Hand-over note: guarding company, depots and building sites

They patrol at night with too few people. They want a small tracked security patrol robot with a sensor tower and a load bay under a powered lid, guided by radio from their control room. We expect sixty a year. It is a middle-priced product: price counts, but a breakdown on site costs them more.

What they need:

- Patrols of 4.5 hours at 2.5 km/h or more. The supply is 48 V, to suit their chargers, and is charged in the vehicle.
- Gravel, lawn, slopes of 25 degrees and kerbs of 100 mm.
- At most 1,300 mm long, 850 mm wide and 1,000 mm high, with the lid in any position, to pass their gates and ride in their van. At most 125 kg unladen, for the van's ramp.
- The bay takes 5 kg in a waterproof pouch of 200 x 110 x 80 mm. The lid opens within ten seconds and must not injure fingers.
- Rain, mud and hosing down: IP55.
- Pictures from ahead, both sides and astern without turning the vehicle, plus a light and a voice.
- It stops by itself for a person or missing ground, and on a remote order. A bystander must also be able to stop it by hand.
- Somebody will drive it into a bollard at full speed. It must then drive on. It will also scrape along gateposts, so its flanks must take a sideways push of 300 N.
- If it dies on site, two people with hand tools must be able to tow it away.

We have what any builder of small special vehicles has: machining, welding, sheet and tube work, printing and assembly in house or nearby, and suppliers for castings, forgings, mouldings, rubber, gears, cables, circuit boards and standard parts.

The designer's answer:

**What the slope asks of the drive**

My mass budget is 95 kg, but adding up the pieces gives an estimated 109 kg. I therefore size the drive and the springs for 114 kg, payload included. On 25 degrees, with a tenth of the weight as rolling resistance, the tracks must push 114 x 9.81 x (0.42 + 0.09) = 570 N. That is 285 N a side, and on a sprocket of 87.5 mm pitch radius it makes 25 N m.

A 500 W servo motor gives 1.6 N m at 3,000 rpm. Through a 30:1 worm reducer at 70% efficiency that is 33 N m and 100 rpm, or 3.3 km/h. At 20:1 I would have only 22 N m, too little for the slope. At 40:1 the speed drops to 2.47 km/h, just under the target.

A planetary reducer would waste less, but it wants the motor in line with the sprocket. The hull is 364 mm wide inside, and two motors with brake and encoder take 2 x 155 = 310 mm. The 54 mm left cannot hold two reducers and two bearing units. With worms the motors lie lengthwise, and I accept the loss.

The drive shaft is 25 mm, in hardened stainless 420 because a seal runs on it. At the 60 N m peak the track pulls 686 N, plus about 96 N of tension in each run, so 880 N. That acts 36.5 mm outside the outer bearing's middle: 32 N m, or 21 MPa in bending.

Worm and brake hold the sprockets, so a dead robot would drag its tracks. The sprocket therefore runs on bushes on the shaft's nose, and a cap with a 16 mm square inside and a 22 mm square outside drives it. Turned round, the cap only retains the sprocket, and the track runs free.

**A hull that holds overhung axles**

Most of the running gear hangs on pins that stand out from the hull's sides. I allow a kerb knock of 1,000 N on the approach wheel, 85 mm out, which bends the plate with 85 N m. In 8 mm 6061 I estimate 80 MPa round the axle. A 3 mm steel side weighs about the same (24 against 22 kg/m²), but its stress would be (8/3)² = 7 times higher, near 570 MPa. So the sides are 8 mm aluminium, welded to a folded 4 mm floor and two 3 mm bulkheads. A 12 mm doubler backs the approach wheel's axle.

Each of the six road wheels has its own trailing arm and coil-over damper, with 40 mm of travel up and 8 mm down. At rest the springs give 206 N a wheel, 1,236 N in all, for 1,118 N of weight and the track's pull. At full bump I reckon with 1,825 N. The arm is 10 mm S355, at an estimated 170 MPa, still to be measured. At 6 mm it would see about 170 x (10/6)² = 470 MPa and yield. A thin cheek makes a fork with the arm, so the damper's pin is held at both ends.

**Keeping the track on, and the bollard off**

A plain screw tensioner would be cheaper. But when all road wheels go to full bump they free about 37 mm of track, and the 15 mm guide lugs could then climb out. So the idler rides on two rods with a light spring that can push it 22 mm ahead. A jack screw, set against the slider at ride height, carries the pull going astern.

At 0.92 m/s the unladen robot brings 46 J to a bollard. The jack screw therefore rests on a die spring of 140 N/mm, preloaded to 1,260 N. Over 14 mm it rises to 3,220 N and takes 31 J; the track's rubber must take the rest, with an estimated 4.3 kN on the idler. That force acts 64 mm outside the rods: 275 N m, or about 520 MPa in each 14 mm rod. Hence hardened stainless 420. The idler's axle sees 4,300 N x 52 mm on 20 mm, 285 MPa, so it is 42CrMo4.

**A lid that fingers may meet**

The lid swings 20 degrees on one plain pivot at the rear of the bay. An actuator on one arm would twist it, so a single 60 N screw actuator turns a cross shaft, and two cranks and links lift both arms alike. Its 50 mm at 6 mm/s take 8.3 s. The screw locks itself, and a clutch limits the push. The slits in the rails are 4 mm wide, so no fingertip enters.

The lid is a hood that stays 31 mm above the rim. Sealing it would need latching force from a small actuator, so I let the bay get wet and drain it at both ends. The lifting gear fills the rear two thirds of the tray. A fence keeps the load out of it and leaves 131 x 224 mm for the pouch.

**Making sixty a year**

Nothing here earns a mould. Body, skirts, tray and lid are 2 mm 5052, laser-cut, folded and painted; the body is welded. Lid ends, lamp housing and camera cowl have shapes that sheet cannot follow, and are sintered in PA12. Wheels, pins and housings are turned and milled from bar. Sprocket teeth are acetal, cut from plate. I buy the track, reducers, motors, dampers, bearings, actuator, camera, scanner and sensors.

**Power below, network above**

The 48 V, 30 Ah pack holds 1,440 Wh, or 320 W over 4.5 hours. Level driving takes about 112 N x 0.92 m/s = 103 W at the tracks, some 170 W at the battery, and the electronics about 80 W. Heavy cables stay in the sealed hull. One 12-way socket in its cover feeds the electronics tray above, which stands on six rubber bobbins. The track links drum at 0.92 / 0.055 = 17 Hz, so the tray has folded flanges, to ring well above that. Both fuses and the pack's plug lie under a hatch in the stern. Two stop buttons act on a safety relay, which cuts the drive contactor and the brakes' 24 V separately.

I build the hull first, then pins, drives and tensioners, then wheels and tracks, then battery and power parts. The cover shuts that in. Electronics tray, body, skirts, bay and lid follow. Looms have loops, so that covers come off far enough to unplug them. To change a track, the hull is jacked up, the skirt taken off and the jack screw run back, and the return rollers and front road wheel come off.

**Against the brief**

- Run time 4.5 h: to be tested; the sum above needs 250 of 320 W. 48 V, charged in place: met; whether their chargers suit lithium iron phosphate has to be asked.
- Speed: met, 3.3 against 2.5 km/h. Slope of 25 degrees: torque met, 33 against 25 N m; grip to be tested.
- Kerb, gravel and lawn: to be tested. The track's nose rises at 47 degrees to well above 100 mm.
- Size: met at the worst positions, before the bumpers take up the spare length. 1,175 mm long with lid up and idler forward, 755 mm over the skirts' screw heads, 892 mm to the antenna's tip, against 1,300, 850 and 1,000.
- Mass: an estimated 109 kg without bumpers against 125 kg, to be weighed with them.
- Pouch and 5 kg: met, with at least 104 mm under the lowered lid for its 80; it goes in from the side, under the raised lid. Opening time: met, 8.3 of 10 s.
- Fingers: to be tested. With a clutch that slips at 120 N I estimate 50 N at the lid's nose, but up to 140 N where arm and rail edges push a finger out. Mine therefore slips at 60 N, which roughly halves both and still lifts the lid's weight five times over.
- IP55: to be tested. The hull is gasketed; the space above it has lips and weeps, but the computer, radio, relay and board in it have no IP rating of their own; if water reaches them, they need a sealed box.
- Pictures: met ahead and to the sides, missed close astern. The camera pans 170 degrees each way, so dead astern needs a field of view above 20 degrees, to be tested. The lowered lid hides the ground there for about 5 m, a raised one nearly all of it; a stern camera must be added. Light and voice: met, with 6 W and 5 W.
- Stopping for people and ledges: missed. It reacts at 0.5 m from its sensors, or 0.35 m behind the lid's tail, and to missing ground 0.38 m beyond the road wheels. It should stop in 0.25 m on the level, which is to be tested; down 25 degrees the stop has to be worked out and the speed cut to suit. But there is no bumper behind the sensors. A padded one at bow and stern must trip the safety relay, yet let the robot back off while squeezed, and leave the sensors' view, the tow eyes and kerbs clear. Only 125 mm of length is still free for both, some 60 mm each or a quarter of that stop. The computer therefore slows the robot to 0.1 m/s for anything that scanner or sonars see in its way within 1 m. From there it stops on the level in at most 0.25 x 0.1 / 0.92 = 0.027 m, less than half a bumper's depth; somebody the sensors miss would still be struck at speed. That stays open: the buyer must be asked for length for deeper bumpers, or a lower speed. Radio guidance and remote order: provided, range to be tested.
- Stopping by hand: met from the left and from behind, missed from the right and from ahead, where one must reach round. Two more buttons, on the tower's right side and the front panel, must join the stop circuit. A way for their leads has to be worked out, past the looms and the drain hose under the bay and the plugs in the tower.
- Bollard: missed, with three known weak spots. After 13 of the 14 mm of recoil the idler's rim touches the approach wheel. And a bollard met between the tracks hits the nose's 2 mm sheet, which has no buffer. The approach wheel must shrink, by how much the rods' bending has to show; a smaller idler would leave more slack than its spring can take up. But 1.2 mm off the approach wheel's diameter already frees it from the taut track, so its place has to be worked out along with its size. The bow bumper must bear on the hull and take the whole blow, 48 J at 114 kg. Astern, a tall bollard meets the lid's plastic tail first; the stern bumper must reach past it and bear likewise.
- Flanks, 300 N: the posts behind the skirts carry it easily, at 2.4 MPa in one; the sheet between them is to be tested.
- Towing: met on level ground, where it takes 112 N, with one screw and one cap a side and eyes at both ends. The robot has no brake meanwhile and must be hitched or chocked first. Above about 6 degrees, on hard ground sooner, it would roll off, and on 25 degrees it can pull with 470 N. Up that slope two people must haul 570 N, which has to be tried, or a hand winch added. Two chocks and a line for 2,000 N must therefore come with each robot, but aren't in its parts list yet, and a printed plate on the skirt by each cap says: chock it first, then hold it by the uphill eye, with the line round a fixed point.
- Price: not costed; to be added up before release.
- Breakdowns: life not shown; tracks, worms and bushes need an endurance run.

One more trade-off is mine: the battery comes out upward, with body and hull cover off. I chose a hull without a large side door over a quick battery change.

Still open, and not yet in the model below:

- No release without bumpers, a stern camera, added stop buttons, and the chocks and line for towing.
- The smaller approach wheel must be in before the bollard test.

design.py (build123d, millimetres) builds the pieces and their assembly, and ends with product, the parts list, where each made piece names the folder of its shop programs. Part 1 of 5:

FILE: design.py
"""Tracked security patrol robot with a sensor tower and a powered lid. x forward, y to the left, z up."""
import itertools
import math
from collections import defaultdict, namedtuple

from build123d import *


RIGHT, LEFT = -1, 1
SIDES = {RIGHT: "right", LEFT: "left"}
CLEAR = {3: 3.4, 4: 4.5, 5: 5.5, 6: 6.6, 8: 9, 10: 11}  # clearance holes, ISO 273
CLINCH = {4: (5.4, 7.9), 5: (6.4, 8.7)}  # hole and body of a clinch nut
STANDOFF = {3: 4.2, 5: 7.1}  # hole of a clinch standoff
STANDOFF_H = 10
INSERT_D, INSERT_L = 5, 6  # M4 heat-set insert
LEAD_IN = 0.5
RUN_FIT, SLIP_FIT = 0.04, 0.01  # come off a shaft that turns in a bush, and off one that a bearing slips onto (g6)
RING_PRESS, SHAFT_PRESS = 0.02, 0.01  # interference of a bearing in its seat (N7) and on its shaft (k6)
RING_SLIP, SHAFT_FLOAT = 0.02, 0.3  # play of a standing outer ring in its seat (H7), and end float of the pair
PIN_PRESS = 0.04  # of a ground pin in a reamed hole
PILOT_PLAY = 0.3  # of a pilot in a laser-cut hole
SKIN = 2  # sheet of the body, lid, skirts, bay and cover
HULL_T = 8  # the hull's sides: about 80 MPa round an axle whose wheel takes a knock of 1000 N
FRAME_T, FLOOR_T, BULKHEAD_T, STRAP_T, PANEL_T = 6, 4, 3, 3, 3  # the hull's rim, the bay's cross bar and coaming; floor; bulkheads; battery strap; power panel
PLATE, PLATE_BEND = 4, 5  # sheet of the lid gear; inner radius of bends in 4 mm
GASKET, GASKET_FITTED = 3, 2  # foam, squeezed by a third onto stop rings
STOP_RING, STOP_RING_HOLE = (5.3, 10, GASKET_FITTED), 10.5  # bore, outside, height
SILL_FOAM, SILL_W, SIDE_SEAL_H = 6, 8, 20  # strips between the hull's cover and the body
PAD_T = 2

# Running gear. Places are (x, z); a size that ends in _Y is a distance from the middle plane.
TRACK_Y, TRACK_W = 275, 150
TRACK_BASE, TREAD_H, CORD_DEPTH = 10, 8, 6.5
TRACK_LINKS = 41  # 55 pitch
TRACK_WINDOW = (27, 20)  # along and across, for the sprocket's teeth
HORN_H, HORN_OUT = 15, 21  # guide lugs
ROAD_D, SMALL_D, IDLER_D, DRUM_D = 110, 84, 132, 162
WHEEL_W, DISC_W, RIM_T, HUB_D = 86, 20, 8, 48
WAIST_WALL = 3.5  # of the tube between a wheel's discs; each disc has its bearing right under it
WHEEL_Y = TRACK_Y - WHEEL_W / 2
SPOKES, WINDOW_R = 5, 5
ROAD_SPOKE = (26, 13, 6)  # radius of the windows' root, spoke's width there and at the rim
IDLER_SPOKE = (33, 22, 9)
DISH, SMALL_DISH = 3, 10
SMALL_WINDOW = (29.5, 10, 42)  # radius, width and degrees of the slots between a small wheel's spokes
ROAD_Z = TRACK_BASE + TREAD_H + ROAD_D / 2
ROAD_X = {"rear": -238, "middle": 40, "front": 287}
SPROCKET, IDLER = (-393, 163), (429, 242)
ROLLERS = {"rear": (-298, 278), "front": (215, 278)}
TEETH, TOOTH_H, TOOTH_ROOT, TOOTH_TIP, SPROCKET_T = 10, 12, 21, 9, 16
BEARING_6202, BEARING_6004, BEARING_6205 = (15, 35, 11, 21.4), (20, 42, 12, 27), (25, 52, 15, 33.6)  # bore, outside, width, inner ring
BEARING_SUNK = 3
SEAT_SPARE = 0.5  # a wheel's outer seat is so much deeper: its bearing stops on the spacer, clear of the shoulder
SEAT_Y = WHEEL_Y + BEARING_SUNK  # where an axle's bearing seat begins
SEAT_L = WHEEL_W - 2 * BEARING_SUNK
CAP_T, CAP_HOLE = 4, 8.5
NECK_D, COLLAR_D, COLLAR_T = 20, 36, 5  # of pins and axles
# A wheel's hub: its bearings, its bore, the bore of their shoulders, the spacer's bore and outside, the neck that bears on an inner ring, and the cap.
Hub = namedtuple("Hub", "bearing bore shoulder spacer neck cap")
WHEEL_HUB = Hub(BEARING_6202, 25, 30, (16, 22), NECK_D, 34)  # 126 MPa on the spacer's ends under the screw's 15 kN
IDLER_HUB = Hub(BEARING_6004, 28, 37, (21, 26), 26, 41)  # 220 MPa in the axle's seat and 285 at its root under a knock of 4.3 kN
SMALL_COLLAR_D, FLAT_DEPTH = 28, 2  # collars have flats for spanners of 32 and 24
STUB_PILOT, STUB_THREAD, STUB_L = 16, 12, 19  # the end that is bolted through a plate

# Suspension
ARM_L, ARM_ANGLE, ARM_T, ARM_Y = 110, 220, 10, 218  # S355: 170 MPa under the wheel's 1825 N at full bump
EAR_L, EAR_ANGLE = 60, 205
ARM_RANGE = (-6, 24)  # 8 mm down and 40 up at the wheel
JOURNAL_D, JOURNAL_L = 20, 36
JOURNAL_END = WHEEL_Y - 1
ARM_BUSH = (20, 23, 11.5, 30, 1.5)  # bore, outside, length, flange, its thickness
BOSS_D, BOSS_STEP, BOSS_L = 36, 32, 32.6
BOSS_Y = JOURNAL_END - (JOURNAL_L + BOSS_L) / 2
DAMPER_L, DAMPER_ANGLE, DAMPER_PIN, DAMPER_EYE = 125, 118, 10, 16
DAMPER_Y = ARM_Y - DAMPER_EYE / 2
CHEEK_T = 4  # arm and cheek hold the damper's pin at both ends: its 3740 N press 55 MPa into the cheek
CHEEK_Y = ARM_Y - DAMPER_EYE - CHEEK_T
DAMPER_GRIP = ARM_Y + ARM_T - CHEEK_Y + SHAFT_FLOAT
# 41 N/mm. At the wheel: 23 N hanging, 206 N at rest (weight and the track's tension), 625 N at full bump, to which the bump stop adds about 1200.
SPRING_D, SPRING_WIRE, SPRING_COILS, SPRING_FREE, SPRING_L, SPRING_SEAT = 33, 5, 7, 93, 86, 22
BUMP_STOP_L, REBOUND_STOP_L = 18, 4  # rubber, squeezed to half at the stroke's ends

# Track tensioner. A light spring pushes the idler ahead on two rods: its 22 mm take up 38 mm of track, and all road wheels at full bump free 37.
# The jack screw is set against the slider at ride height. It runs in a cup that rests on a stiff recoil spring, which bears the track's pull going astern.
# Run into a post at full speed (46 J), that spring takes 31 J and the track's rubber the rest: 4.3 kN on the idler, and 510 MPa in the hardened rods.
TENSION, RECOIL = (-12, 22), 14
GUIDE_Y, GUIDE_PITCH, GUIDE_PLAY = 211, 64, 0.08
GUIDE_BUSH = (14, 16, 12, 22, 1)
SLIDER_L, SLIDER_H, SLIDER_T = 32, 88, 24
SLIDER_X, SLIDER_Y = IDLER[0] - SLIDER_L / 2, GUIDE_Y - SLIDER_T / 2  # its rear and inner faces
JACK_BLOCK, JACK_WALL, JACK_L = (110, 35, 64), 7, 120  # height, thickness and length of the block; its rear wall; the screw
JACK_BOLTS, JACK_BOLT_HOLE = (44, 94), 22
JACK_X = SLIDER_X - RECOIL - GUIDE_BUSH[4] - JACK_BLOCK[2]  # the block's rear face
GUIDE_L = SLIDER_X - JACK_X + GUIDE_BUSH[4] + TENSION[1]  # from the slider to the clip that ends its travel
RECOIL_HOLE, RECOIL_SPRING_L = 40, 55  # ISO 10243 die spring, 64 long, 140 N/mm: 1260 N at rest, 3220 N at full recoil (23 mm of the 24 allowed)
CUP_D, CUP_BORE, CUP_THREAD, CUP_FLANGE, CUP_FLANGE_T, CUP_PLAY = 20, 17.5, (-4, 10), 44, 4, 0.5  # that spring's rod; its thread is measured from the block's rear face
CUP_GROOVE, CUP_CLIP_T = (19, 1.3), 1.2  # DIN 471, 20 x 1.2
CUP_SEAT = JACK_WALL + RECOIL_SPRING_L
CUP_STOP = CUP_SEAT - RECOIL  # the floor of the block's slot, on which the corners of the cup's flange land
JACK_SLOT = RECOIL_HOLE + CUP_PLAY
IDLER_SPRING_D, IDLER_SPRING_WIRE, IDLER_SPRING_COILS, IDLER_SPRING_FREE = 17, 2.1, 19, 120  # 3.2 N/mm: 96 N in the track at rest, 52 N at the least
IDLER_SPRING_L = SLIDER_X - JACK_X - CUP_THREAD[1]

# Hull
HULL_Y, HULL_Z, HULL_TOP, STERN_X = 190, 96, 354, -462
HULL_IN = HULL_Y - HULL_T
HULL_THREAD = 5  # tapped in the sides and the rim
FLOOR_Z = HULL_Z + FLOOR_T
HULL_PROFILE = [(-322, HULL_TOP), (STERN_X, 252), (STERN_X, HULL_Z), (368, HULL_Z), (396, 124), (432, 340), (407, HULL_TOP)]
RIM_X, HATCH_X, HATCH_Y = (-324, 408), (-300, 382), 166
COVER_Y, COVER_Z = HULL_Y - 1, HULL_TOP + FRAME_T + GASKET_FITTED + SKIN
COVER_SCREWS = [(x, side * 176) for x in range(-279, 376, 109) for side in SIDES] + [(x, y) for x in (-312, 393) for y in (-100, 0, 100)]
BULKHEAD_X, BULKHEAD_WINDOW, BULKHEAD_SLOT = (-110, 146), (135, 165), (78, 34)  # rear faces
GROMMET = (30, 24, 35, 3)  # hole, bore, flange, its thickness
GLAND_THREAD, GLAND_HOLE, GLAND_H = (16, 1.5), 16.4, 22  # EN 62444, M16
LID_CABLE = 5
LOOM_Y, LOOM_Z, PACK_LEAD_Z, LOW_LOOM_Z = 55, 318, 250, 190  # cable ways through the bulkheads
COVER_SOCKET, COVER_SOCKET_BODY, COVER_SOCKET_Z, COVER_SOCKET_FLANGE, COVER_SOCKET_SCREWS = (-60, -145), (38, 21), (-24, 19), (66, 30, 4), 54  # Deutsch DT, 12 ways
ISOLATOR_Z, ISOLATOR_SCREWS, CHARGE_Z = 150, 44, 220
DOUBLER, DOUBLER_T = (332, 184), 12  # rear upper corner; with it a knock of 4.2 kN on the approach wheel stays under the 115 MPa of welded 6061
TOW_EYE, TOW_EYE_Y, TOW_EYE_Z = (56, 22, 18, 18), 150, 170  # foot, the hole's height and diameter, outer radius
STERN_HATCH, HATCH_LAP = (200, 100), 20  # the way to both fuses and the pack's plug
FUSE_SHELF_X, FUSE_SHELF_Y, FUSE_Z, FUSE_TAB = (STERN_X + FLOOR_T, -335), 70, 243, (22, 214)  # right under that hatch; its tabs' inner y and lower z
FUSE_SHELF_SCREWS, FUSE_GROMMET = [(side * y, 224) for y in (34, 58) for side in SIDES], (-407, -12)
WEEP = 4  # gap in the middle of the seals at both ends of the hull's cover, by which water runs off it
# Each end of the hull has two sonars that look along the ground, and two drop sensors whose beams meet it 380 mm or more beyond the last road wheels.
RANGE_SENSORS = {"bow": (100, {"End sonar": 232, "Drop sensor": 180}), "stern": (54, {"End sonar": 190, "Drop sensor": 130})}  # y, and the z of each
RANGE_AIM = {"End sonar": (10, 180), "Drop sensor": (35, 55)}  # slant of the face, and its turn outward from straight down
RANGE_D, RANGE_STUD, RANGE_FLAT = 28, 10, 7  # head, length of the M16 stud, and its flat from the axis

# Track drive: size 50 worm reducer, 80 mm motor flange
REDUCER_CENTRES, REDUCER_W, REDUCER_PCD, REDUCER_PILOT, REDUCER_FLANGE = 50, 87, 85, 70, 80
MOTOR_W, MOTOR_PILOT, MOTOR_PCD, MOTOR_SHAFT = 80, 70, 90, 19
MOTOR_L, BRAKE_L, ENCODER_L = 98, 33, 24
HOUSING_D, HOUSING_FLANGE, HOUSING_FLATS, HOUSING_FLANGE_T, HOUSING_END = 64, 106, 82, 19, 257
HOUSING_Y = HULL_IN - HOUSING_FLANGE_T
REDUCER_Y = HOUSING_Y - REDUCER_W / 2
DRIVE_BEARING_Y, SEAL_Y = (174, 231), 248
SHAFT_D, SHAFT_NOSE, NOSE_Y, SHAFT_Y = 25, 20, (259, 302), (76, WHEEL_Y + WHEEL_W + SHAFT_FLOAT)
REDUCER_KEY = (8, 7, 40, 4)  # DIN 6885: width, height, length, depth in the shaft
HUB_Y, HUB_PILOT, HUB_FLANGE, HUB_FLANGE_T, HUB_PCD = (NOSE_Y[0] + ARM_BUSH[4], 300), 36, 104, 6, 87
# The sprocket runs on bushes on the shaft's nose, and a cap with two squares drives it. Screwed on the other way round, the cap only keeps it on:
# the tracks then run free of worm and brake for towing, and the robot cannot drive until both caps are turned back.
SHAFT_SQUARE, CAP_SQUARE, SQUARE_R, SQUARE_PLAY, DRIVE_CAP_D = 16, 22, 3.5, 0.06, 30  # at 60 N m, 150 MPa on the shaft's flats and 55 on the disc's
DRUM_W, SLEEVE_D = 14, 12
RIM_POCKET, HUB_POCKET, POCKET_WEB = (106, 150), (46, 72), 5  # inner and outer diameters, in the backs of the sprocket's disc and drum

# Battery and power panel
BATTERY, BATTERY_X = (206, 260, 185), 260
BATTERY_Z = FLOOR_Z + PAD_T
BATTERY_HANDLE, BATTERY_HANDLE_AT = (16, 98, 40, 8), (76, 77)  # width, length, height and bar; from the pack's middle
STRAP_W, STRAP_PAD, STRAP_WINDOW = 100, 30, (56, 130)
STRAP_SCREWS = [(BATTERY_X + x, side * 149) for x in (-35, 35) for side in SIDES]
PANEL_X, PANEL_Y = (-100, 138), 156
PANEL_SCREWS = [(x, side * 144) for x in (-88, 127) for side in SIDES]
PANEL_Z = HULL_Z + STANDOFF_H + PANEL_T

# Electronics tray
TRAY_X, TRAY_Y, TRAY_FLANGE = (-205, 275), 124, 13  # flanged, and on three pairs of bobbins: it rings far above the track's 17 Hz
BUFFER_D, BUFFER_H = 15, 15
BUFFERS = [(x, side * 110) for x in (-193, 35, 263) for side in SIDES]
TRAY_Z = COVER_Z + BUFFER_H + SKIN
BOARD, BOARD_AT, BOARD_HOLES = (100, 140, 1.6), (-8, 0), (90, 130)  # under the service opening
BOARD_Z = TRAY_Z - SKIN + STANDOFF_H
# Headers on the interface board: reference, and place of the middle
HEADERS = {"supply": ("J1", (32, -59)), "drives": ("J2", (10, -61)), "tower stop": ("J3", (27, 63)), "rear stop": ("J4", (-30, 63)), "lid": ("J5", (-43, 46)),
           "tower": ("J6", (42, 28)), "right sonar": ("J7", (-14, -62)), "left sonar": ("J8", (-14, 62)), "computer": ("J9", (42, -15)), "radio": ("J10", (42, 52)),
           "relay inputs": ("J11", (-43, -20)), "relay contact": ("J12", (-43, -48))}

# Boxed units: place, size, and the pitch of the M4 holes in their bases
UNITS = {
    "Motor controller": ((-35, 0, PANEL_Z), (110, 230, 48), (90, 200)),
    "Contactor": ((85, 50, PANEL_Z), (60, 44, 55), (48, 0)),
    "Range unit": ((85, 112, PANEL_Z), (64, 44, 22), (50, 0)),
    "Main fuse": ((-387, 52, FUSE_Z), (72, 26, 22), (30, 0)),
    "Auxiliary fuse": ((-387, -52, FUSE_Z), (72, 26, 22), (30, 0)),
    "Pack socket": ((-360, 0, FUSE_Z), (50, 46, 28), (30, 0)),
    "Brake converter": ((85, -52, PANEL_Z), (74, 50, 30), (60, 0)),
    "System converter": ((85, -108, PANEL_Z), (74, 50, 30), (60, 0)),
    "Computer": ((160, -38, TRAY_Z), (110, 130, 42), (90, 110)),
    "Radio": ((155, 67, TRAY_Z), (100, 70, 28), (80, 0)),
    "Navigation unit": ((250, 0, TRAY_Z), (40, 48, 22), (0, 36)),
    "Safety relay": ((-150, -48, TRAY_Z), (100, 110, 22.5), (80, 0)),
}
UP, DOWN, AHEAD, ASTERN, ACROSS = (0, 0, 1), (0, 0, -1), (1, 0, 0), (-1, 0, 0), (0, 1, 0)
# Mouths of the standard sockets: along the row and across it
SOCKETS = {"SB50": (35.5, 16), "XT30": (10.2, 5.2), "MR60": (19, 8), "JST VH 2": (7.9, 8.5), "JST XH 2": (7.3, 5.7), "JST XH 4": (12.3, 5.7),
           "JST PH 3": (7.8, 4.5), "Micro-Fit 2x4": (12.9, 6.9), "Micro-Fit 2x6": (18.9, 6.9), "Mini-Fit 2x4": (18, 9.6),
           "RJ45": (13.5, 13), "SMA": (8, 8), "pluggable 3.81 8": (31.3, 11), "pluggable 5.08 2": (10.2, 15), "Deutsch 12": (33.5, 16)}
# Sockets and studs of each unit, in its own coordinates: kind, place, the way the plug comes out
PORTS = {
    "Battery": {"power": ("SB50", (-103, 85, 160), ASTERN), "charge": ("XT30", (-75, -LOOM_Y, 185), UP)},
    "Motor controller": {
        **{f"{name} {port}": (kind, (-5, side * y, 48), UP) for side, name in SIDES.items() for port, kind, y in (("motor", "MR60", 82), ("encoder", "Micro-Fit 2x4", 55), ("brake", "JST XH 2", 35))},
        "plus": ("ring M5", (42, 50, 48), UP), "minus": ("ring M5", (42, 90, 48), UP), "supply": ("JST VH 2", (42, -52, 48), UP), "bus": ("JST XH 2", (42, -85, 48), UP)},
    "Contactor": {"in": ("ring M5", (12, 0, 55), UP), "out": ("ring M5", (-12, 0, 55), UP), "coil": ("JST XH 4", (0, -13, 55), UP)},
    "Main fuse": {"in": ("ring M5", (-26, 0, 22), UP), "out": ("ring M5", (26, 0, 22), UP)},
    "Pack socket": {"pack": ("SB50", (25, 0, 17), AHEAD)},
    "Range unit": {"bus": ("Mini-Fit 2x4", (20, 0, 22), UP), "bow": ("Micro-Fit 2x6", (0, 0, 22), UP), "stern": ("Micro-Fit 2x6", (-20, 0, 22), UP)},
    "Brake converter": {"in": ("JST VH 2", (27, 0, 30), UP), "out": ("JST VH 2", (-27, 0, 30), UP)},
    "Computer": {"scanner": ("RJ45", (-55, -50, 14), ASTERN), "camera": ("RJ45", (-55, -24, 14), ASTERN), "radio": ("RJ45", (-55, 48, 14), ASTERN), "sound": ("JST XH 2", (-55, 2, 14), ASTERN),
                 "supply": ("JST XH 4", (-55, 23, 30), ASTERN), "navigation": ("JST XH 4", (45, 38, 42), UP)},
    "Radio": {"network": ("RJ45", (-50, 2, 14), ASTERN), "aerial": ("SMA", (-50, -22, 14), ASTERN), "supply": ("JST XH 2", (-40, -8, 28), UP)},
    "Navigation unit": {"data": ("JST XH 4", (0, 0, 22), UP)},
    "Safety relay": {"inputs": ("pluggable 3.81 8", (50, 28, 11), AHEAD), "contactor": ("pluggable 5.08 2", (50, -6, 11), AHEAD), "brakes": ("pluggable 5.08 2", (50, -34, 11), AHEAD)},
}
PORTS["Auxiliary fuse"] = dict(zip(("out", "in"), PORTS["Main fuse"].values()))
PORTS["System converter"] = PORTS["Brake converter"]

# Body and tower
SHIM, SHIM_L = 1, 60  # the body goes over the hull with 1 mm a side; shims then fill the gap at its screws
BODY_Y, BODY_Z, LEAN = HULL_Y + SHIM + SKIN, 372, 17
DECK_Z, ROOF_Z, TOWER_X = 526, 744, 131
SLOT_X, SHELF_Z, SOFFIT_Z = 241, 657, 705
REAR_X = -301
REAR_LINE = [(REAR_X, 455), (-323, DECK_Z)]
TOWER_LINE = [(TOWER_X, DECK_Z), (TOWER_X, 683), (101, 722), (101, ROOF_Z), (275, ROOF_Z), (289, SOFFIT_Z)]
FRONT_LINE = [(323, SHELF_Z), (378, 520), (403, BODY_Z)]
NOSE = [(458, 340, 168), (425, 262, 150)]  # x, z, half width
PROW, PROW_Y, PROW_WALL = [(371, 538), (400, 520), (405, 382), (402, 378)], (90, 55), 2.5  # the rib under the lamp: its crest, and the half widths of its foot and top
APRON_X, APRON_Z, FIXING_Z = (-292, 340), 338, 346
CABLE_X, CABLE_GAP = -140, 18  # way of a sonar's plug between the halves of an apron
SONAR_SOCKET, SONAR_SOCKET_FOOT, SONAR_SOCKET_SCREWS = (12, 39, 11.5), (32, 14), 22  # IEC 61076-2-104, M8
CABLE_Z = COVER_Z + SONAR_SOCKET[2] / 2
STOP_Y, STOP_Z = 150, 412  # on the rear wall, outboard of the lid
DOOR_AT, DOOR = (226, 555), (140, 150)  # opening in the tower's left side, the way to all its plugs and ties
TOWER_STOP, RESET = (DOOR_AT[0], 600), (DOOR_AT[0], 520)  # on its door
STOP_HOLE, M16_HOLE = 22.3, 16.3  # IEC 60947-5-1 panel holes
SPEAKER_Z, SPEAKER_SCREWS = 600, 56
LAMP, LAMP_BALL, LAMP_FACE, LAMP_D, LAMP_L = (382, 604), 116, 43, 70, 36
LAMP_BEZEL = (90, 12)
LAMP_PCD, LAMP_SCREWS = 76, (28, 10)
SCANNER_X, SCANNER_W, SCANNER_H, SCANNER_SCREWS = 273, 54, 42, 36
BEACON, BEACON_SCREWS = (132, 30, 9), 116
CAMERA_X, CAMERA_Z, CAMERA_D, CAMERA_HEAD_W = 192, 834, 72, 44
CAMERA_FOOT, CAMERA_BASE_D, CAMERA_SCREWS, CAMERA_WAY = 776, 64, 34, 34
PAN_Z = 793
PLINTH = (194, 112, 92)  # middle, length, width
PLINTH_TOP = [(120, 768), (205, 768), (244, 751), (270, 751)]
COWL = [(750, 130, 258, 100), (768, 131, 247, 98), (778, 148, 239, 84), (792, 155, 229, 74)]  # z, from x, to x, width
ANTENNA, ANTENNA_D, ANTENNA_L = (130, -57), 17, 148
ANTENNA_THREAD = (12, 1)  # its lead's SMA plug, 9.2 across corners, passes the roof's hole and the nut

# Skirts: y, z, rear x and front x of each crease, from the body outward and down
SKIRT_Y = 374
SKIRT_ROWS = [(BODY_Y, 378, -292, 340), (348, 378, -278, 380), (SKIRT_Y, 323, -315, 414), (SKIRT_Y, 194, -329, 309), (362, 170, -305, 289)]
SKIRT_POINT = (-384, 266)
SKIRT_WINDOWS, SKIRT_WINDOW = (-186, 284), (104, 68, 36)  # foot, top, height
SKIRT_SLITS, SKIRT_SLIT, SKIRT_SLIT_Z = (-180, 172), (98, 6), 204
BODY_SCREWS, SKIRT_SCREWS = SKIRT_WINDOWS, [x + k for x in SKIRT_WINDOWS for k in (-22, 22)]  # reached through the windows
SONAR_X, SONAR_D, WINDOW_Z = 35, 44, 353
POST_X, POST_Z, POST_D = (-200, -30, 205), 220, 14  # 78 mm under the lugs of the track's top run, 45 over the road wheels at full bump
TOW_PLATE, TOW_PLATE_AT = (100, 50, 1), (-290, 265)  # on the skirt, by the drive cap

# Bay
BAY_X, BAY_Y, BAY_Z, BAY_FLANGE = (-291, 100), 114, 445, 23
BAY_FLOOR = BAY_Z + SKIN
BAY_RIM = DECK_Z + GASKET_FITTED
BAY_SCREWS = [(x, side * (BAY_Y + 13)) for x in range(-270, 79, 116) for side in SIDES] + [(x, side * 35) for x in (BAY_X[0] - 13, BAY_X[1] + 13) for side in SIDES]
BAY_GLAND = (-222, 55)
SERVICE_X, SERVICE_Y, SERVICE_LAP = (-70, 55), 80, 20  # opening in the bay's floor: over the whole board, and within 50 mm of the other plugs and the front spout
SERVICE_SCREWS = [(sum(SERVICE_X) / 2 + i * (SERVICE_X[1] - SERVICE_X[0] + SERVICE_LAP) / 2, k * (SERVICE_Y + SERVICE_LAP / 2))
                  for i in (-1, 0, 1) for k in ((-1, -1 / 3, 1 / 3, 1) if i else (-1, 1))]
COAMING_Z = BAY_FLOOR + FRAME_T
SERVICE_Z = COAMING_Z + GASKET_FITTED + SKIN
FENCE_X, FENCE_Y, FENCE_H, FENCE_FOOT = -33, 96, 28, 18  # 5 mm ahead of the cranks' sweep
DRAINS, DRAIN_Z, DRAIN_BEND = {"rear": (-275, 40), "front": (85, 95)}, 395, {"rear": 20, "front": 30}  # one at each end wall, for slopes
HOSE, SPOUT_BORE, SPOUT_FLANGE, SPOUT_L = (12, 16), 9, 22, 20
SPOUT_NECK, SPOUT_BARB, HOSE_CLIP_W = (12.2, 15), 13.4, 7
CROSS_BAR_X, CROSS_BAR_Y = (-285, -237), 110

# Lid, drawn lowered, about its pivot. It is a hood: it stays 30 mm clear of the rim, and the bay under it is drained.
# Its nose passes the tower at 15 mm. The actuator's clutch slips at 60 N, with or without power: a finger takes roughly 25 N there.
# Arm and rail close no opening that takes a finger: their edges cross at 50 degrees or more, which pushes it out, with roughly 70 N at most.
LID_PIVOT, LID_OPEN = (-285, 570), 20
LID_TOP, LID_TOP_Y = 157, 82
LID_SIDE = [(-308, LID_TOP), (-308, 144), (-150, 80), (10, 13), (217, -9), (337, 103), (302, 152), (302, LID_TOP)]  # it meets its bend square at both ends
LID_NOSE = [(330, LID_TOP), (388, 98), (322, 49), (246, 0), (217, -9)]
LID_NOSE_Y = 42
LID_TAIL = [(-82, 51), (-321, 72), (-333, 122), (-312, LID_TOP)]
LID_SLITS = [((-174, 115), (14, 99)), ((-79, 124), (45, 121))]
LID_END_WALL, LID_SEAM, LID_LAP = 4.5, 1, 22
NOSE_SCREWS, TAIL_SCREWS = [(248, 35), (309, 125)], [(-255, 134), (-140, 88)]
LID_SCREWS = [(x, 56) for x in (-10, 95, 200)]

# Lid gear: the actuator turns the cross shaft, whose cranks lift the arms through links
GEAR_Y, GEAR_PLAY = 79, 0.2  # outer face of arms and cranks
LID_BUSH = (8, 10, 5.5, 15, 1)
RAIL_Y = GEAR_Y + GEAR_PLAY + LID_BUSH[4]
RAIL = [(-282, BAY_FLOOR), (-96, BAY_FLOOR), (-96, 562), (-126, 592), (-170, 592), (-262, 574), (-275, 584), (-295, 584), (-320, 556), (-320, 534), (-282, 534)]
RAIL_SLITS, RAIL_WINDOW = [((-306, 541), (-272, 548)), ((-304, 553), (-270, 560)), ((-200, 576), (-140, 576))], ((-240, 495), (-140, 495), 44)  # the arm stays clear of the window
SLIT_W = 4  # no fingertip enters it (ISO 13857)
RAIL_SCREWS = [(x, 102) for x in (-265, -189, -113)]
CROSS_BAR_SCREWS, RAIL_NUTS = ([(x, side * y) for x, y in row for side in SIDES] for row in (RAIL_SCREWS[:1], RAIL_SCREWS[1:]))
LID_ARM = [(-14, -14), (135, -24), (156, -3), (204, 2), (225, LID_TOP - SKIN), (-30, LID_TOP - SKIN)]
LID_ARM_WINDOWS = [[(6, 30), (76, 126), (-6, 126)], [(182, 48), (194, 126), (120, 126)], [(36, 30), (162, 30), (98, 114)]]
CROSS_SHAFT, CROSS_D = (-114, 548), 16
CRANK_L, LINK_L, LIFT_L, LIFT_ANGLE = 60, 72, 190, 5
LEVER_L, LEVER_LAG, FORK_GAP = 46, 72, 21
ACTUATOR_IN, ACTUATOR_STROKE, ACTUATOR_Z, ACTUATOR_PIN = 155, 50, 472, 6
CLEVIS_L, CLEVIS_SCREWS = 22, 13


def polar(centre, radius, angle):
    return (centre[0] + radius * math.cos(math.radians(angle)), centre[1] + radius * math.sin(math.radians(angle)))


def heading(a, b):
    return math.degrees(math.atan2(b[1] - a[1], b[0] - a[0]))


def ring(diameter, count, start=45, centre=(0, 0)):
    return [polar(centre, diameter / 2, start + k * 360 / count) for k in range(count)]


def grid(length, width, centre=(0, 0)):
    return sorted({(centre[0] + i * length / 2, centre[1] + k * width / 2) for i in (-1, 1) for k in (-1, 1)})


PIVOTS = {name: polar((x, ROAD_Z), -ARM_L, ARM_ANGLE) for name, x in ROAD_X.items()}
EARS = {name: polar(pivot, EAR_L, EAR_ANGLE) for name, pivot in PIVOTS.items()}
STUDS = {name: polar(ear, DAMPER_L, DAMPER_ANGLE) for name, ear in EARS.items()}
JACK_SCREWS = grid(*JACK_BOLTS, (JACK_X + JACK_BLOCK[2] / 2, IDLER[1]))
HATCH_SCREWS = [(i * (STERN_HATCH[0] + HATCH_LAP) / 2, k * (STERN_HATCH[1] + HATCH_LAP) / 2) for k in (-1, 0, 1) for i in ((-1, -1 / 3, 1 / 3, 1) if k else (-1, 1))]
DOOR_SCREWS = [(i * (DOOR[0] + HATCH_LAP) / 2, k * (DOOR[1] + HATCH_LAP) / 2) for k in (-1, 0, 1) for i in (-1, 0, 1) if i or k]
DAMPER_OUT, DAMPER_IN = (abs(math.dist(STUDS["rear"], polar(PIVOTS["rear"], EAR_L, EAR_ANGLE - a)) - DAMPER_L) for a in ARM_RANGE)
LIFT_PIN = polar(LID_PIVOT, LIFT_L, LIFT_ANGLE + LID_OPEN)
LIFT_SPAN = math.dist(CROSS_SHAFT, LIFT_PIN)
CRANK_ANGLE = heading(CROSS_SHAFT, LIFT_PIN) - math.degrees(math.acos((CRANK_L**2 + LIFT_SPAN**2 - LINK_L**2) / (2 * CRANK_L * LIFT_SPAN)))
KNEE = polar(CROSS_SHAFT, CRANK_L, CRANK_ANGLE)
ROD_EYE = polar(CROSS_SHAFT, LEVER_L, CRANK_ANGLE - LEVER_LAG)
CLEVIS = (ROD_EYE[0] - math.sqrt((ACTUATOR_IN + ACTUATOR_STROKE) ** 2 - (ROD_EYE[1] - ACTUATOR_Z) ** 2), ACTUATOR_Z)
BOTTOM, TOP = (Align.CENTER, Align.CENTER, Align.MIN), (Align.CENTER, Align.CENTER, Align.MAX)


# ---------------------------------------------------------------- shared features


def at(place, y=0):
    """The point at a place of the side view."""
    return Vector(place[0], y, place[1])


def level(z):
    return Plane.XY.offset(z)


def side_view(y=0):
    """The plane at y whose sketch coordinates are x and z."""
    return Plane.XZ.offset(-y)


def slope_plane(a, b, near=None):
    """The face across the robot from a to b, with its origin midway or nearest to a place; it looks to the left of a to b."""
    along = (at(b) - at(a)).normalized()
    origin = at(a) + along * (at(near) - at(a)).dot(along) if near else (at(a) + at(b)) / 2
    return Plane(origin, x_dir=ACROSS, z_dir=(-along.Z, 0, along.X))


def body_y(z):
    return BODY_Y - max(z - BODY_Z, 0) * math.tan(math.radians(LEAN))


def lid_y(z):
    return LID_TOP_Y + (LID_TOP - z) * math.tan(math.radians(LEAN))


def lid_flank(place, side):
    """The lid's leaning side, with its origin at a place."""
    return Plane(at(place, side * lid_y(place[1])), x_dir=AHEAD, z_dir=(0, side, math.tan(math.radians(LEAN))))


def body_flank(place, side):
    """The body's leaning side, with its origin at a place."""
    return Plane(at(place, side * body_y(place[1])), x_dir=AHEAD, z_dir=(0, side, math.tan(math.radians(LEAN))))


def skirt_shoulder(x, side):
    """The skirt's leaning face, with its origin at the windows' height and its y upward."""
    (y0, z0, *_), (y1, z1, *_) = SKIRT_ROWS[2], SKIRT_ROWS[1]
    return Plane((x, side * (y0 + (y1 - y0) * (WINDOW_Z - z0) / (z1 - z0)), WINDOW_Z), x_dir=(-side, 0, 0), z_dir=(0, side * (z1 - z0), y0 - y1))


BROW = slope_plane(*TOWER_LINE[-2:])
LAMP_SEAT = slope_plane(*FRONT_LINE[:2], near=LAMP)
STERN_SLOPE = slope_plane(*HULL_PROFILE[1::-1])
BOW = HULL_PROFILE[4:6]
DOOR_SEAT = body_flank(DOOR_AT, LEFT)
STOP_SEATS = {"rear": Plane((REAR_X, STOP_Y, STOP_Z), x_dir=UP, z_dir=ASTERN), "tower": body_flank(TOWER_STOP, LEFT).offset(GASKET_FITTED + SKIN)}
RESET_SEAT = body_flank(RESET, LEFT).offset(GASKET_FITTED + SKIN)


def hull_end(end, y, z, turn=0):
    """A place on the outside of the bow or the stern; its x points down the plate, or so many degrees outward from there."""
    low, high = map(at, BOW if end == "bow" else HULL_PROFILE[2:0:-1])
    up = (high - low).normalized()
    down, out = polar((0, 0), 1, math.copysign(turn, y))
    return Plane(low + up * (z - low.Z) / up.Z + Vector(0, y, 0), x_dir=Vector(0, out, 0) - up * down, z_dir=Vector(0, low.X, 0).cross(up))


RANGE_SEATS = {(end, side, piece): hull_end(end, side * y, z, RANGE_AIM[piece][1]) for end, (y, heights) in RANGE_SENSORS.items() for side in SIDES for piece, z in heights.items()}


def holes(plane, places, diameter, depth):
    """Round holes in the part being built, reaching so far to both sides of the plane."""
    with BuildSketch(plane) as circles:
        with Locations(*places):
            Circle(diameter / 2)
    extrude(circles.sketch, amount=depth, both=True, mode=Mode.SUBTRACT)


def outline(corners, radius=0):
    """A polygon with rounded corners."""
    turning = sum(a[0] * b[1] - a[1] * b[0] for a, b in zip(corners, [*corners[1:], corners[0]]))
    with BuildSketch() as shape:
        Polygon(*(corners if turning > 0 else corners[::-1]), align=None)
        if radius:
            fillet(shape.vertices(), radius)
    return shape.sketch


def wrap(circles):
    """The lines and arcs of a taut band round circles (centre, radius), listed anticlockwise."""
    after = [*circles[1:], circles[0]]
    normals = [heading(a, b) - math.degrees(math.acos((r - s) / math.dist(a, b))) for (a, r), (b, s) in zip(circles, after)]
    edges = []
    for k, ((a, r), (b, s)) in enumerate(zip(circles, after)):
        turn = (normals[k] - normals[k - 1]) % 360
        edges.append(Edge.make_three_point_arc(*(polar(a, r, normals[k] - turn * part) for part in (1, 0.5, 0))))
        edges.append(Edge.make_line(polar(a, r, normals[k]), polar(b, s, normals[k])))
    return edges


def band(*circles):
    return Face(Wire(wrap(circles)))


def turning(start, outside, bore=(), sharp=()):
    """Half the section of a turned piece along z. outside and bore are rows of (diameter, up to z); corners get a lead-in, except at the heights in sharp."""
    def contour(rows, way):
        points, z = [], start
        for k, (d, end) in enumerate(rows):
            for height, other, inward in ((z, k - 1, 1), (end, k + 1, -1)):
                step = way * (d - rows[other][0]) / 2 if 0 <= other < len(rows) else d
                lead = min(LEAD_IN, step) if d and step > 0 and height not in sharp else 0
                points += [(d / 2 - way * lead, height), (d / 2, height + inward * lead)][::inward] if lead else [(d / 2, height)]
            z = end
        return points
    corners = contour(outside, 1) + contour(bore or [(0, outside[-1][1])], -1)[::-1]
    return Plane.XZ * outline(corners).face()


def folded(panels, thickness, inward, radius=None, corner=2, flush=False):
    """Bent sheet. Each panel is the corners of one flat, on one face of the sheet; the metal lies toward inward from the first.
    A panel is bent from the earlier one with which it shares an edge. flush: slanting edges run into the ends of the bends without a step."""
    radius = radius or thickness
    panels = [[Vector(p) for p in panel] for panel in panels]
    edges = lambda panel: list(zip(panel, [*panel[1:], panel[0]]))
    normal = lambda panel: sum((a.cross(b) for a, b in edges(panel)), Vector()).normalized()
    on_line = lambda p, a, b: (p - a).cross((b - a).normalized()).length < 1e-4
    shared = lambda a, b, c, d: on_line(c, a, b) and on_line(d, a, b) and (a + b - c - d).length < (a - b).length

    def set_back(panel, origin, way):
        kept = []
        for a, b in edges(panel):
            s, t = (a - origin).dot(way), (b - origin).dot(way)
            kept += [a] * (s >= 0) + ([a + (b - a) * (s / (s - t))] if s * t < 0 else [])
        return [a for a, b in edges(kept) if (a - b).length > 1e-6]

    if normal(panels[0]).dot(Vector(inward)) > 0:
        panels[0].reverse()
    flats, bends = [panels[0]], []
    for k, panel in enumerate(panels[1:], 1):
        i, a, b, c, d = next((i, a, b, c, d) for i in range(k) for a, b in edges(panels[i]) for c, d in edges(panel) if shared(a, b, c, d))
        if (b - a).dot(d - c) > 0:
            panel.reverse()
        along, n, m = (b - a).normalized(), normal(panels[i]), normal(panel)
        angle = math.atan2(n.cross(m).dot(along), n.dot(m))
        face_radius = radius + thickness if angle > 0 else -radius
        back = face_radius * math.tan(angle / 2)
        start, end = a + n.cross(along) * back, a - m.cross(along) * back
        flats[i] = set_back(flats[i], start, n.cross(along))
        flats.append(set_back(panel, end, -m.cross(along)))
        bends.append((i, k, start, end, along, n, angle, face_radius))
    arcs, solids = [], []
    for i, k, start, end, along, n, angle, face_radius in bends:
        sides = ((flats[i], start), (flats[k], end))
        spans = [{j: (p - o).dot(along) for j, p in enumerate(flat) if on_line(p, o, o + along)} for flat, o in sides]
        limits = max(min(span.values()) for span in spans), min(max(span.values()) for span in spans)
        for (flat, o), span in zip(sides, spans):
            for j, limit in itertools.product(span, limits):
                if flush and abs(span[j] - limit) < corner:
                    flat[j] = o + along * limit
        a, b = (start + along * limit for limit in limits)
        section = Face(Wire.make_polygon([a, b, b - n * thickness, a - n * thickness]))
        arcs.append(Solid.revolve(section, math.degrees(abs(angle)), Axis(start - n * face_radius, along * math.copysign(1, angle))))
    for panel, flat in zip(panels, flats):
        face = Face(Wire.make_polygon(flat))
        free = [v for v in face.vertices() if any((Vector(v) - p).length < 1e-6 for p in panel)]
        solids.append(Solid.extrude(face.fillet_2d(corner, free) if corner and free else face, normal(panel) * -thickness))
    return solids[0].fuse(*solids[1:], *arcs, tol=1e-5).clean()


def strip(rows):
    """The panels of a strip that runs across the robot through rows (x, z, half width)."""
    return [[at(a, -a[2]), at(a, a[2]), at(b, b[2]), at(b, -b[2])] for a, b in zip(rows, rows[1:])]


def between_sides(line):
    """The panels of a strip that fits between the body's leaning sides; its metal lies to the right of the line."""
    panels = []
    for a, b in zip(line, line[1:]):
        rise = max(-SKIN * slope_plane(a, b).z_dir.Z, 0)
        inside = lambda z: BODY_Y - (z + rise - BODY_Z) * math.tan(math.radians(LEAN)) - SKIN / math.cos(math.radians(LEAN))
        panels += strip([p if len(p) == 3 else (*p, inside(p[1])) for p in (a, b)])
    return panels


def faceted(planes, inset, middle=(0, 0, 0)):
    """The solid behind all planes, each moved in by inset."""
    with BuildPart() as solid:
        with Locations(middle):
            Box(900, 400, 500)
        for plane in planes:
            split(bisect_by=plane.offset(-inset), keep=Keep.BOTTOM)
    return solid.part


# ---------------------------------------------------------------- body, tower and skirts


def aprons(y, top):
    """The two halves of the flange that is screwed to the hull's side."""
    spans = ((APRON_X[0], CABLE_X - CABLE_GAP / 2), (CABLE_X + CABLE_GAP / 2, APRON_X[1]))
    return [[(a, y, top), (b, y, top), (b, y, APRON_Z), (a, y, APRON_Z)] for a, b in spans]


def left_hand(part):
    with BuildPart() as left:
        add(part)
        mirror(about=Plane.XZ, mode=Mode.REPLACE)
    return left.part


def make_right_body_side():
    corners = [(REAR_X, BODY_Z), *REAR_LINE, *TOWER_LINE, (SLOT_X, SOFFIT_Z), (SLOT_X, SHELF_Z), *FRONT_LINE]
    with BuildPart() as side:
        add(folded([[at(p, -body_y(p[1])) for p in corners], *aprons(-BODY_Y, BODY_Z)], SKIN, ACROSS, corner=2 * SKIN))
        holes(side_view(-BODY_Y), [(x, FIXING_Z) for x in (*BODY_SCREWS, *SKIRT_SCREWS)], CLEAR[5], SKIN)
        with BuildSketch(body_flank((CABLE_X, BODY_Z), RIGHT)):
            RectangleRounded(CABLE_GAP - 4, 11, 2)
        extrude(amount=-SKIN, mode=Mode.SUBTRACT)  # for the sonar's plug
    return side.part


def make_left_body_side():
    with BuildPart() as side:
        add(left_hand(make_right_body_side()))
        with BuildSketch(DOOR_SEAT):
            RectangleRounded(*DOOR, 8)
        extrude(amount=-SKIN, mode=Mode.SUBTRACT)
        holes(DOOR_SEAT, DOOR_SCREWS, CLINCH[4][0], SKIN)
        holes(body_flank((DRAINS["front"][0], DRAIN_Z + 0.3), LEFT), [(0, 0)], HOSE[1] + 0.5, SKIN)
    return side.part


def hatch_plate(opening, places, thickness=SKIN, hole=CLEAR[4]):
    half = opening[0] / 2 + HATCH_LAP
    with BuildPart() as cover:
        add(plate((-half, half), opening[1] / 2 + HATCH_LAP, thickness))
        holes(Plane.XY, places, hole, thickness)
    return cover.part


def hatch_seal(opening, places):
    with BuildPart() as seal:
        add(hatch_plate(opening, places, GASKET, STOP_RING_HOLE))
        add(plate((-opening[0] / 2, opening[0] / 2), opening[1] / 2, GASKET), mode=Mode.SUBTRACT)
    return seal.part


def make_tower_door():
    with BuildPart() as door:
        add(hatch_plate(DOOR, DOOR_SCREWS))
        for seat, diameter in ((STOP_SEATS["tower"], STOP_HOLE), (RESET_SEAT, M16_HOLE)):
            holes(Plane.XY, [tuple(DOOR_SEAT.to_local_coords(seat.origin))[:2]], diameter, SKIN)
    return door.part


def make_door_seal():
    return hatch_seal(DOOR, DOOR_SCREWS)


def make_apron_shim():
    """It slides up between the hull and the body's apron."""
    half = FIXING_Z - APRON_Z
    with BuildPart() as shim:
        add(plate((-SHIM_L / 2, SHIM_L / 2), half, SHIM, 2))
        with BuildSketch():
            with Locations(*[(x - BODY_SCREWS[0], half) for x in (BODY_SCREWS[0], *SKIRT_SCREWS[:2])]):
                SlotCenterToCenter(2 * half, CLEAR[5], rotation=90)
        extrude(amount=SHIM, mode=Mode.SUBTRACT)
    return shim.part


def make_deck():
    with BuildPart() as deck:
        add(folded(between_sides([(REAR_X, COVER_Z + 0.6), *REAR_LINE, (TOWER_X + 6, DECK_Z)]), SKIN, AHEAD, corner=0))
        with BuildSketch(level(DECK_Z)):
            with Locations((sum(BAY_X) / 2, 0)):
                RectangleRounded(BAY_X[1] - BAY_X[0] + 3, 2 * BAY_Y + 3, 3)
        extrude(amount=-SKIN, mode=Mode.SUBTRACT)
        holes(level(DECK_Z), BAY_SCREWS, CLINCH[4][0], SKIN)
        holes(STOP_SEATS["rear"], [(0, 0)], STOP_HOLE, SKIN)
        holes(Plane.YZ.offset(REAR_X), [(DRAINS["rear"][1], DRAIN_Z)], HOSE[1], SKIN)
        holes(Plane.YZ.offset(REAR_X), [(0, COVER_Z + 1)], WEEP, SKIN)
    return deck.part


def make_tower_hood():
    back = Plane.YZ.offset(TOWER_X)
    with BuildPart() as hood:
        add(folded(between_sides(TOWER_LINE), SKIN, AHEAD, corner=0))
        holes(level(ROOF_Z), grid(CAMERA_SCREWS, CAMERA_SCREWS, (CAMERA_X, 0)), CLEAR[4], SKIN)
        holes(level(ROOF_Z), [(CAMERA_X, 0)], CAMERA_WAY, SKIN)
        holes(level(ROOF_Z), [ANTENNA], ANTENNA_THREAD[0] + PILOT_PLAY, SKIN)
        holes(BROW, grid(BEACON_SCREWS, 0), CLINCH[4][0], SKIN)
        holes(BROW, [(0, 0)], 14, SKIN)
        holes(back, grid(SPEAKER_SCREWS, SPEAKER_SCREWS, (0, SPEAKER_Z)), CLEAR[4], SKIN)
        holes(back, [p for d, count in ((0, 1), (20, 6), (40, 12)) for p in ring(d, count, 0, (0, SPEAKER_Z))], 5, SKIN)  # speaker grille
    return hood.part


def make_tower_soffit():
    with BuildPart() as soffit:
        add(folded(between_sides([(TOWER_LINE[-1][0] - 2.9, SOFFIT_Z), (SLOT_X, SOFFIT_Z), (SLOT_X, SHELF_Z)]), SKIN, UP, corner=0))
    return soffit.part


def make_front_panel():
    with BuildPart() as front:
        add(folded(between_sides([(SLOT_X - SKIN, SHELF_Z), *FRONT_LINE, *NOSE]), SKIN, DOWN))
        holes(level(SHELF_Z), grid(SCANNER_SCREWS, SCANNER_SCREWS, (SCANNER_X, 0)), CLEAR[4], SKIN)
        holes(level(SHELF_Z), [(SCANNER_X, 0)], 26, SKIN)
        holes(LAMP_SEAT, ring(LAMP_PCD, 3, 30), CLEAR[4], SKIN)
        holes(LAMP_SEAT, [(0, 0)], 50, SKIN)
    return front.part


def make_prow_rib():
    foot, top = PROW_Y
    facets = [slope_plane(a, b) for a, b in zip(PROW, PROW[1:])]
    for side in SIDES:
        high, low = (at(p, side * foot) for p in FRONT_LINE[1:])
        facets.append(Plane(high, z_dir=(at(PROW[1], side * top) - high).cross(low - high) * side))
    with BuildPart() as rib:
        add(faceted(facets, 0, at(PROW[1])))
        add(faceted(facets, PROW_WALL, at(PROW[1])), mode=Mode.SUBTRACT)
        with BuildSketch(side_view()):
            add(outline([*FRONT_LINE, (FRONT_LINE[-1][0], 0), (REAR_X, 0), (REAR_X, 2 * SHELF_Z)]))
        extrude(amount=2 * BODY_Y, both=True, mode=Mode.SUBTRACT)
    return rib.part


def make_scanner_liner():
    """Matt black, so that the slot sends no echoes back to the scanner."""
    x, z = SLOT_X + SKIN, SHELF_Z + SKIN
    with BuildPart() as liner:
        add(folded(strip([(x, SOFFIT_Z - 3, body_y(SOFFIT_Z)), (x, z, body_y(z) - 1), (314, z, body_y(z) - 1)]), SKIN, ASTERN))
        holes(level(z), grid(SCANNER_SCREWS, SCANNER_SCREWS, (SCANNER_X, 0)), CLEAR[4], SKIN)
        holes(level(z), [(SCANNER_X, 0)], 26, SKIN)
    return liner.part


def make_right_skirt():
    panels = [[(a[2], -a[0], a[1]), (a[3], -a[0], a[1]), (b[3], -b[0], b[1]), (b[2], -b[0], b[1])] for a, b in zip(SKIRT_ROWS, SKIRT_ROWS[1:])]
    panels[2].append(at(SKIRT_POINT, -SKIRT_Y))
    foot, top, height = SKIRT_WINDOW
    with BuildPart() as skirt:
        add(folded([*panels, *aprons(-BODY_Y, SKIRT_ROWS[0][1])], SKIN, DOWN, corner=3, flush=True))
        with BuildSketch(*[skirt_shoulder(x, RIGHT) for x in SKIRT_WINDOWS]):
            add(outline([(-foot / 2, -height / 2), (foot / 2, -height / 2), (top / 2, height / 2), (-top / 2, height / 2)], 2))
        extrude(amount=-SKIN, mode=Mode.SUBTRACT)
        with BuildSketch(side_view(-SKIRT_Y)):
            with Locations(*[(x, SKIRT_SLIT_Z) for x in SKIRT_SLITS]):
                SlotOverall(*SKIRT_SLIT)
        extrude(amount=-SKIN, mode=Mode.SUBTRACT)
        holes(skirt_shoulder(SONAR_X, RIGHT), [(0, 0)], M16_HOLE, SKIN)
        holes(side_view(-SKIRT_Y), [(x, POST_Z) for x in POST_X], CLEAR[6], SKIN)
        holes(side_view(-BODY_Y), [(x, FIXING_Z) for x in SKIRT_SCREWS], CLEAR[5], SKIN)
        holes(side_view(-BODY_Y), [(x, FIXING_Z) for x in BODY_SCREWS], 11, SKIN)  # clear the heads of the body's screws
    return skirt.part


def make_left_skirt():
    return left_hand(make_right_skirt())


def make_tow_plate():
    """Its print: chock the robot before the cap is turned, then hold it by the uphill eye, with the line round a fixed point."""
    length, width, thickness = TOW_PLATE
    return plate((-length / 2, length / 2), width / 2, thickness, 4)

def make_lamp_housing():
    face = Plane(at(LAMP) + Vector(LAMP_FACE, 0, 0), x_dir=ACROSS, z_dir=AHEAD)
    with BuildPart() as hollow:
        with Locations(at(LAMP)):
            Sphere(LAMP_BALL / 2 - 3, rotation=(0, 90, 0))
        split(bisect_by=LAMP_SEAT.offset(INSERT_L + 4))
        split(bisect_by=face.offset(-8), keep=Keep.BOTTOM)
        holes(face, [(0, 0)], LAMP_D + 7, LAMP_L + 4)  # leaves the lamp's cup
    with BuildPart() as housing:
        with Locations(at(LAMP)):
            Sphere(LAMP_BALL / 2, rotation=(0, 90, 0))
        split(bisect_by=LAMP_SEAT)
        split(bisect_by=face, keep=Keep.BOTTOM)
        with BuildSketch(LAMP_SEAT):
            Circle(LAMP_BALL / 2 - 5)
        extrude(amount=20)  # collar
        with BuildSketch(face):
            Circle(LAMP_BEZEL[0] / 2)
        extrude(amount=-LAMP_BEZEL[1])
        fillet(housing.edges().group_by(Axis.X)[-1], 2)
        add(hollow.part, mode=Mode.SUBTRACT)
        holes(face, [(0, 0)], LAMP_D + 0.8, LAMP_L)
        holes(face, grid(*LAMP_SCREWS), CLEAR[4], LAMP_L + 4)
        holes(face, [(0, 0)], 14, LAMP_L + 4)
        holes(LAMP_SEAT, [(0, 0)], 58, INSERT_L + 4)
        holes(LAMP_SEAT, ring(LAMP_PCD, 3, 30), INSERT_D, INSERT_L + 2)
    return housing.part


def under_plinth_top():
    with BuildPart() as room:
        with BuildSketch(side_view()):
            add(outline([*PLINTH_TOP, (PLINTH_TOP[-1][0], ROOF_Z), (PLINTH_TOP[0][0], ROOF_Z)]))
        extrude(amount=PLINTH[2], both=True)
    return room.part


def make_camera_plinth():
    with BuildPart() as plinth:
        with BuildSketch(level(ROOF_Z)):
            with Locations((PLINTH[0], 0)):
                SlotOverall(*PLINTH[1:])
        extrude(amount=CAMERA_FOOT - ROOF_Z)
        add(under_plinth_top(), mode=Mode.INTERSECT)
        holes(level(ROOF_Z), grid(CAMERA_SCREWS, CAMERA_SCREWS, (CAMERA_X, 0)), CLEAR[4], CAMERA_FOOT - ROOF_Z)
        holes(level(ROOF_Z), [(CAMERA_X, 0)], CAMERA_WAY, CAMERA_FOOT - ROOF_Z)
    return plinth.part


def make_camera_cowl():
    with BuildPart() as cowl:
        for z, x0, x1, width in COWL:
            with BuildSketch(level(z)):
                with Locations(((x0 + x1) / 2, 0)):
                    Ellipse((x1 - x0) / 2, width / 2)
        loft()
        add(under_plinth_top(), mode=Mode.SUBTRACT)
        holes(level(PAN_Z), [(CAMERA_X, 0)], CAMERA_BASE_D + 0.6, PAN_Z - CAMERA_FOOT)
        holes(level(ROOF_Z), grid(CAMERA_SCREWS, CAMERA_SCREWS, (CAMERA_X, 0)), CLEAR[4], PAN_Z - ROOF_Z)
        holes(level(ROOF_Z), [(CAMERA_X, 0)], CAMERA_WAY, PAN_Z - ROOF_Z)
    return cowl.part


# ---------------------------------------------------------------- bay, lid and lid gear


def make_bay_tray():
    (x0, x1), y, gap = BAY_X, BAY_Y, 2 * SKIN + 0.5
    floor = [(x0, -y, BAY_Z), (x1, -y, BAY_Z), (x1, y, BAY_Z), (x0, y, BAY_Z)]
    panels = [floor]
    for a, b in zip(map(Vector, floor), map(Vector, [*floor[1:], floor[0]])):
        along, rise = (b - a).normalized(), Vector(0, 0, BAY_RIM - BAY_Z)
        a, b, out = a + along * gap, b - along * gap, along.cross(Vector(UP)) * BAY_FLANGE
        panels += [[a, b, b + rise, a + rise], [a + rise, b + rise, b + rise + out, a + rise + out]]
    with BuildPart() as tray:
        add(folded(panels, SKIN, UP, corner=3))
        holes(level(BAY_RIM), BAY_SCREWS, CLEAR[4], SKIN)
        with Locations((0, 0, BAY_Z)):
            add(plate(SERVICE_X, SERVICE_Y, SKIN), mode=Mode.SUBTRACT)
        holes(level(BAY_Z), SERVICE_SCREWS, CLINCH[4][0], SKIN)
        holes(level(BAY_Z), RAIL_NUTS, CLINCH[5][0], SKIN)
        holes(level(BAY_Z), CROSS_BAR_SCREWS, CLEAR[5], SKIN)
        holes(level(BAY_Z), DRAINS.values(), HOSE[0] + PILOT_PLAY, SKIN)
        holes(level(BAY_Z), grid(0, CLEVIS_SCREWS, (CLEVIS[0], 0)), CLEAR[6], SKIN)
        holes(level(BAY_Z), [BAY_GLAND], GLAND_HOLE, SKIN)
    return tray.part


def make_bay_seal():
    length = BAY_X[1] - BAY_X[0]
    with BuildPart() as seal:
        with BuildSketch():
            with Locations((sum(BAY_X) / 2, 0)):
                RectangleRounded(length + 2 * BAY_FLANGE - 2, 2 * (BAY_Y + BAY_FLANGE) - 2, BAY_FLANGE)
                RectangleRounded(length + 4, 2 * BAY_Y + 4, 3, mode=Mode.SUBTRACT)
        extrude(amount=GASKET)
        holes(Plane.XY, BAY_SCREWS, STOP_RING_HOLE, GASKET)
    return seal.part


def make_corner_sealant():
    """The bead that shuts an open corner of the tray, about that corner."""
    tray = make_bay_tray()
    with BuildPart() as bead:
        for z, top, size, middle in ((BAY_Z, BAY_RIM, 8, 4), (BAY_RIM, BAY_RIM + SKIN, 14, 1)):
            with BuildSketch(level(z)):
                with Locations((middle, middle)):
                    RectangleRounded(size, size, 2)
            extrude(amount=top - z)
        with Locations((-BAY_X[0], BAY_Y)):
            add(tray, mode=Mode.SUBTRACT)
    return bead.solids().sort_by(SortBy.VOLUME)[-1]


def service_plate(thickness, hole):
    with BuildPart() as cover:
        add(plate((SERVICE_X[0] - SERVICE_LAP, SERVICE_X[1] + SERVICE_LAP), SERVICE_Y + SERVICE_LAP, thickness))
        holes(Plane.XY, SERVICE_SCREWS, hole, thickness)
    return cover.part


def make_service_cover():
    return service_plate(SKIN, CLEAR[4])


def service_frame(thickness, hole):
    with BuildPart() as frame:
        add(service_plate(thickness, hole))
        add(plate(SERVICE_X, SERVICE_Y, thickness), mode=Mode.SUBTRACT)
    return frame.part


def make_service_seal():
    return service_frame(GASKET, STOP_RING_HOLE)


def make_service_coaming():
    """It lifts the cover's seal above the water on the bay's floor."""
    return service_frame(FRAME_T, 6)


def make_bay_fence():
    """It keeps the load out of the lid gear, and is the service cover's handle."""
    rows = [(FENCE_X, SERVICE_Z + FENCE_H), (FENCE_X, SERVICE_Z), (FENCE_X - FENCE_FOOT, SERVICE_Z)]
    with BuildPart() as fence:
        add(folded(strip([(*p, FENCE_Y) for p in rows]), SKIN, ASTERN, corner=4))
    return fence.part


def make_cross_bar():
    """Under the tray's floor, it leads the actuator's thrust from the clevis into both rails."""
    with BuildPart() as bar:
        add(plate(CROSS_BAR_X, CROSS_BAR_Y, FRAME_T, 4))
        with BuildSketch():
            with Locations((DRAINS["rear"][0] - SPOUT_FLANGE / 2, DRAINS["rear"][1])):
                SlotCenterToCenter(SPOUT_FLANGE, SPOUT_FLANGE + 4)  # round the rear spout
        extrude(amount=FRAME_T, mode=Mode.SUBTRACT)
        holes(Plane.XY, CROSS_BAR_SCREWS, 5, FRAME_T)
        holes(Plane.XY, grid(0, CLEVIS_SCREWS, (CLEVIS[0], 0)), CLEAR[6], FRAME_T)
    return bar.part


def make_drain_spout():
    with BuildPart() as spout:
        revolve(turning(0, [(HOSE[0], SKIN), (SPOUT_FLANGE, 2 * SKIN), SPOUT_NECK, (SPOUT_BARB, SPOUT_L)], [(SPOUT_BORE, SPOUT_L)], sharp=SPOUT_NECK[1:]), Axis.Z)
    return spout.part


def hose(end, outlet):
    spout = DRAINS[end]
    top = (*spout, BAY_FLOOR - 2 * SKIN)
    with BuildPart() as tube:
        with BuildLine() as way:
            FilletPolyline(top, (*spout, DRAIN_Z), (*outlet, DRAIN_Z), radius=DRAIN_BEND[end])
        with BuildSketch(Plane(top)):
            Circle(HOSE[1] / 2)
            Circle(HOSE[0] / 2, mode=Mode.SUBTRACT)
        sweep(path=way.line)
    return tube.part


def make_drain_hose():
    """It ends behind the hull's cover and its seals."""
    return hose("rear", (RIM_X[0] - 8, DRAINS["rear"][1]))


def make_front_drain_hose():
    """It ends over the left skirt."""
    return hose("front", (DRAINS["front"][0], BODY_Y + 14))


def make_hose_clip():
    with BuildPart() as clip:
        with BuildSketch():
            Circle(HOSE[1] / 2 + 0.6)
            with Locations((HOSE[1] / 2 + 1, 0)):
                RectangleRounded(5, 6, 1)  # its ear, pinched shut
            Circle(HOSE[1] / 2, mode=Mode.SUBTRACT)
        extrude(amount=HOSE_CLIP_W)
    return clip.part
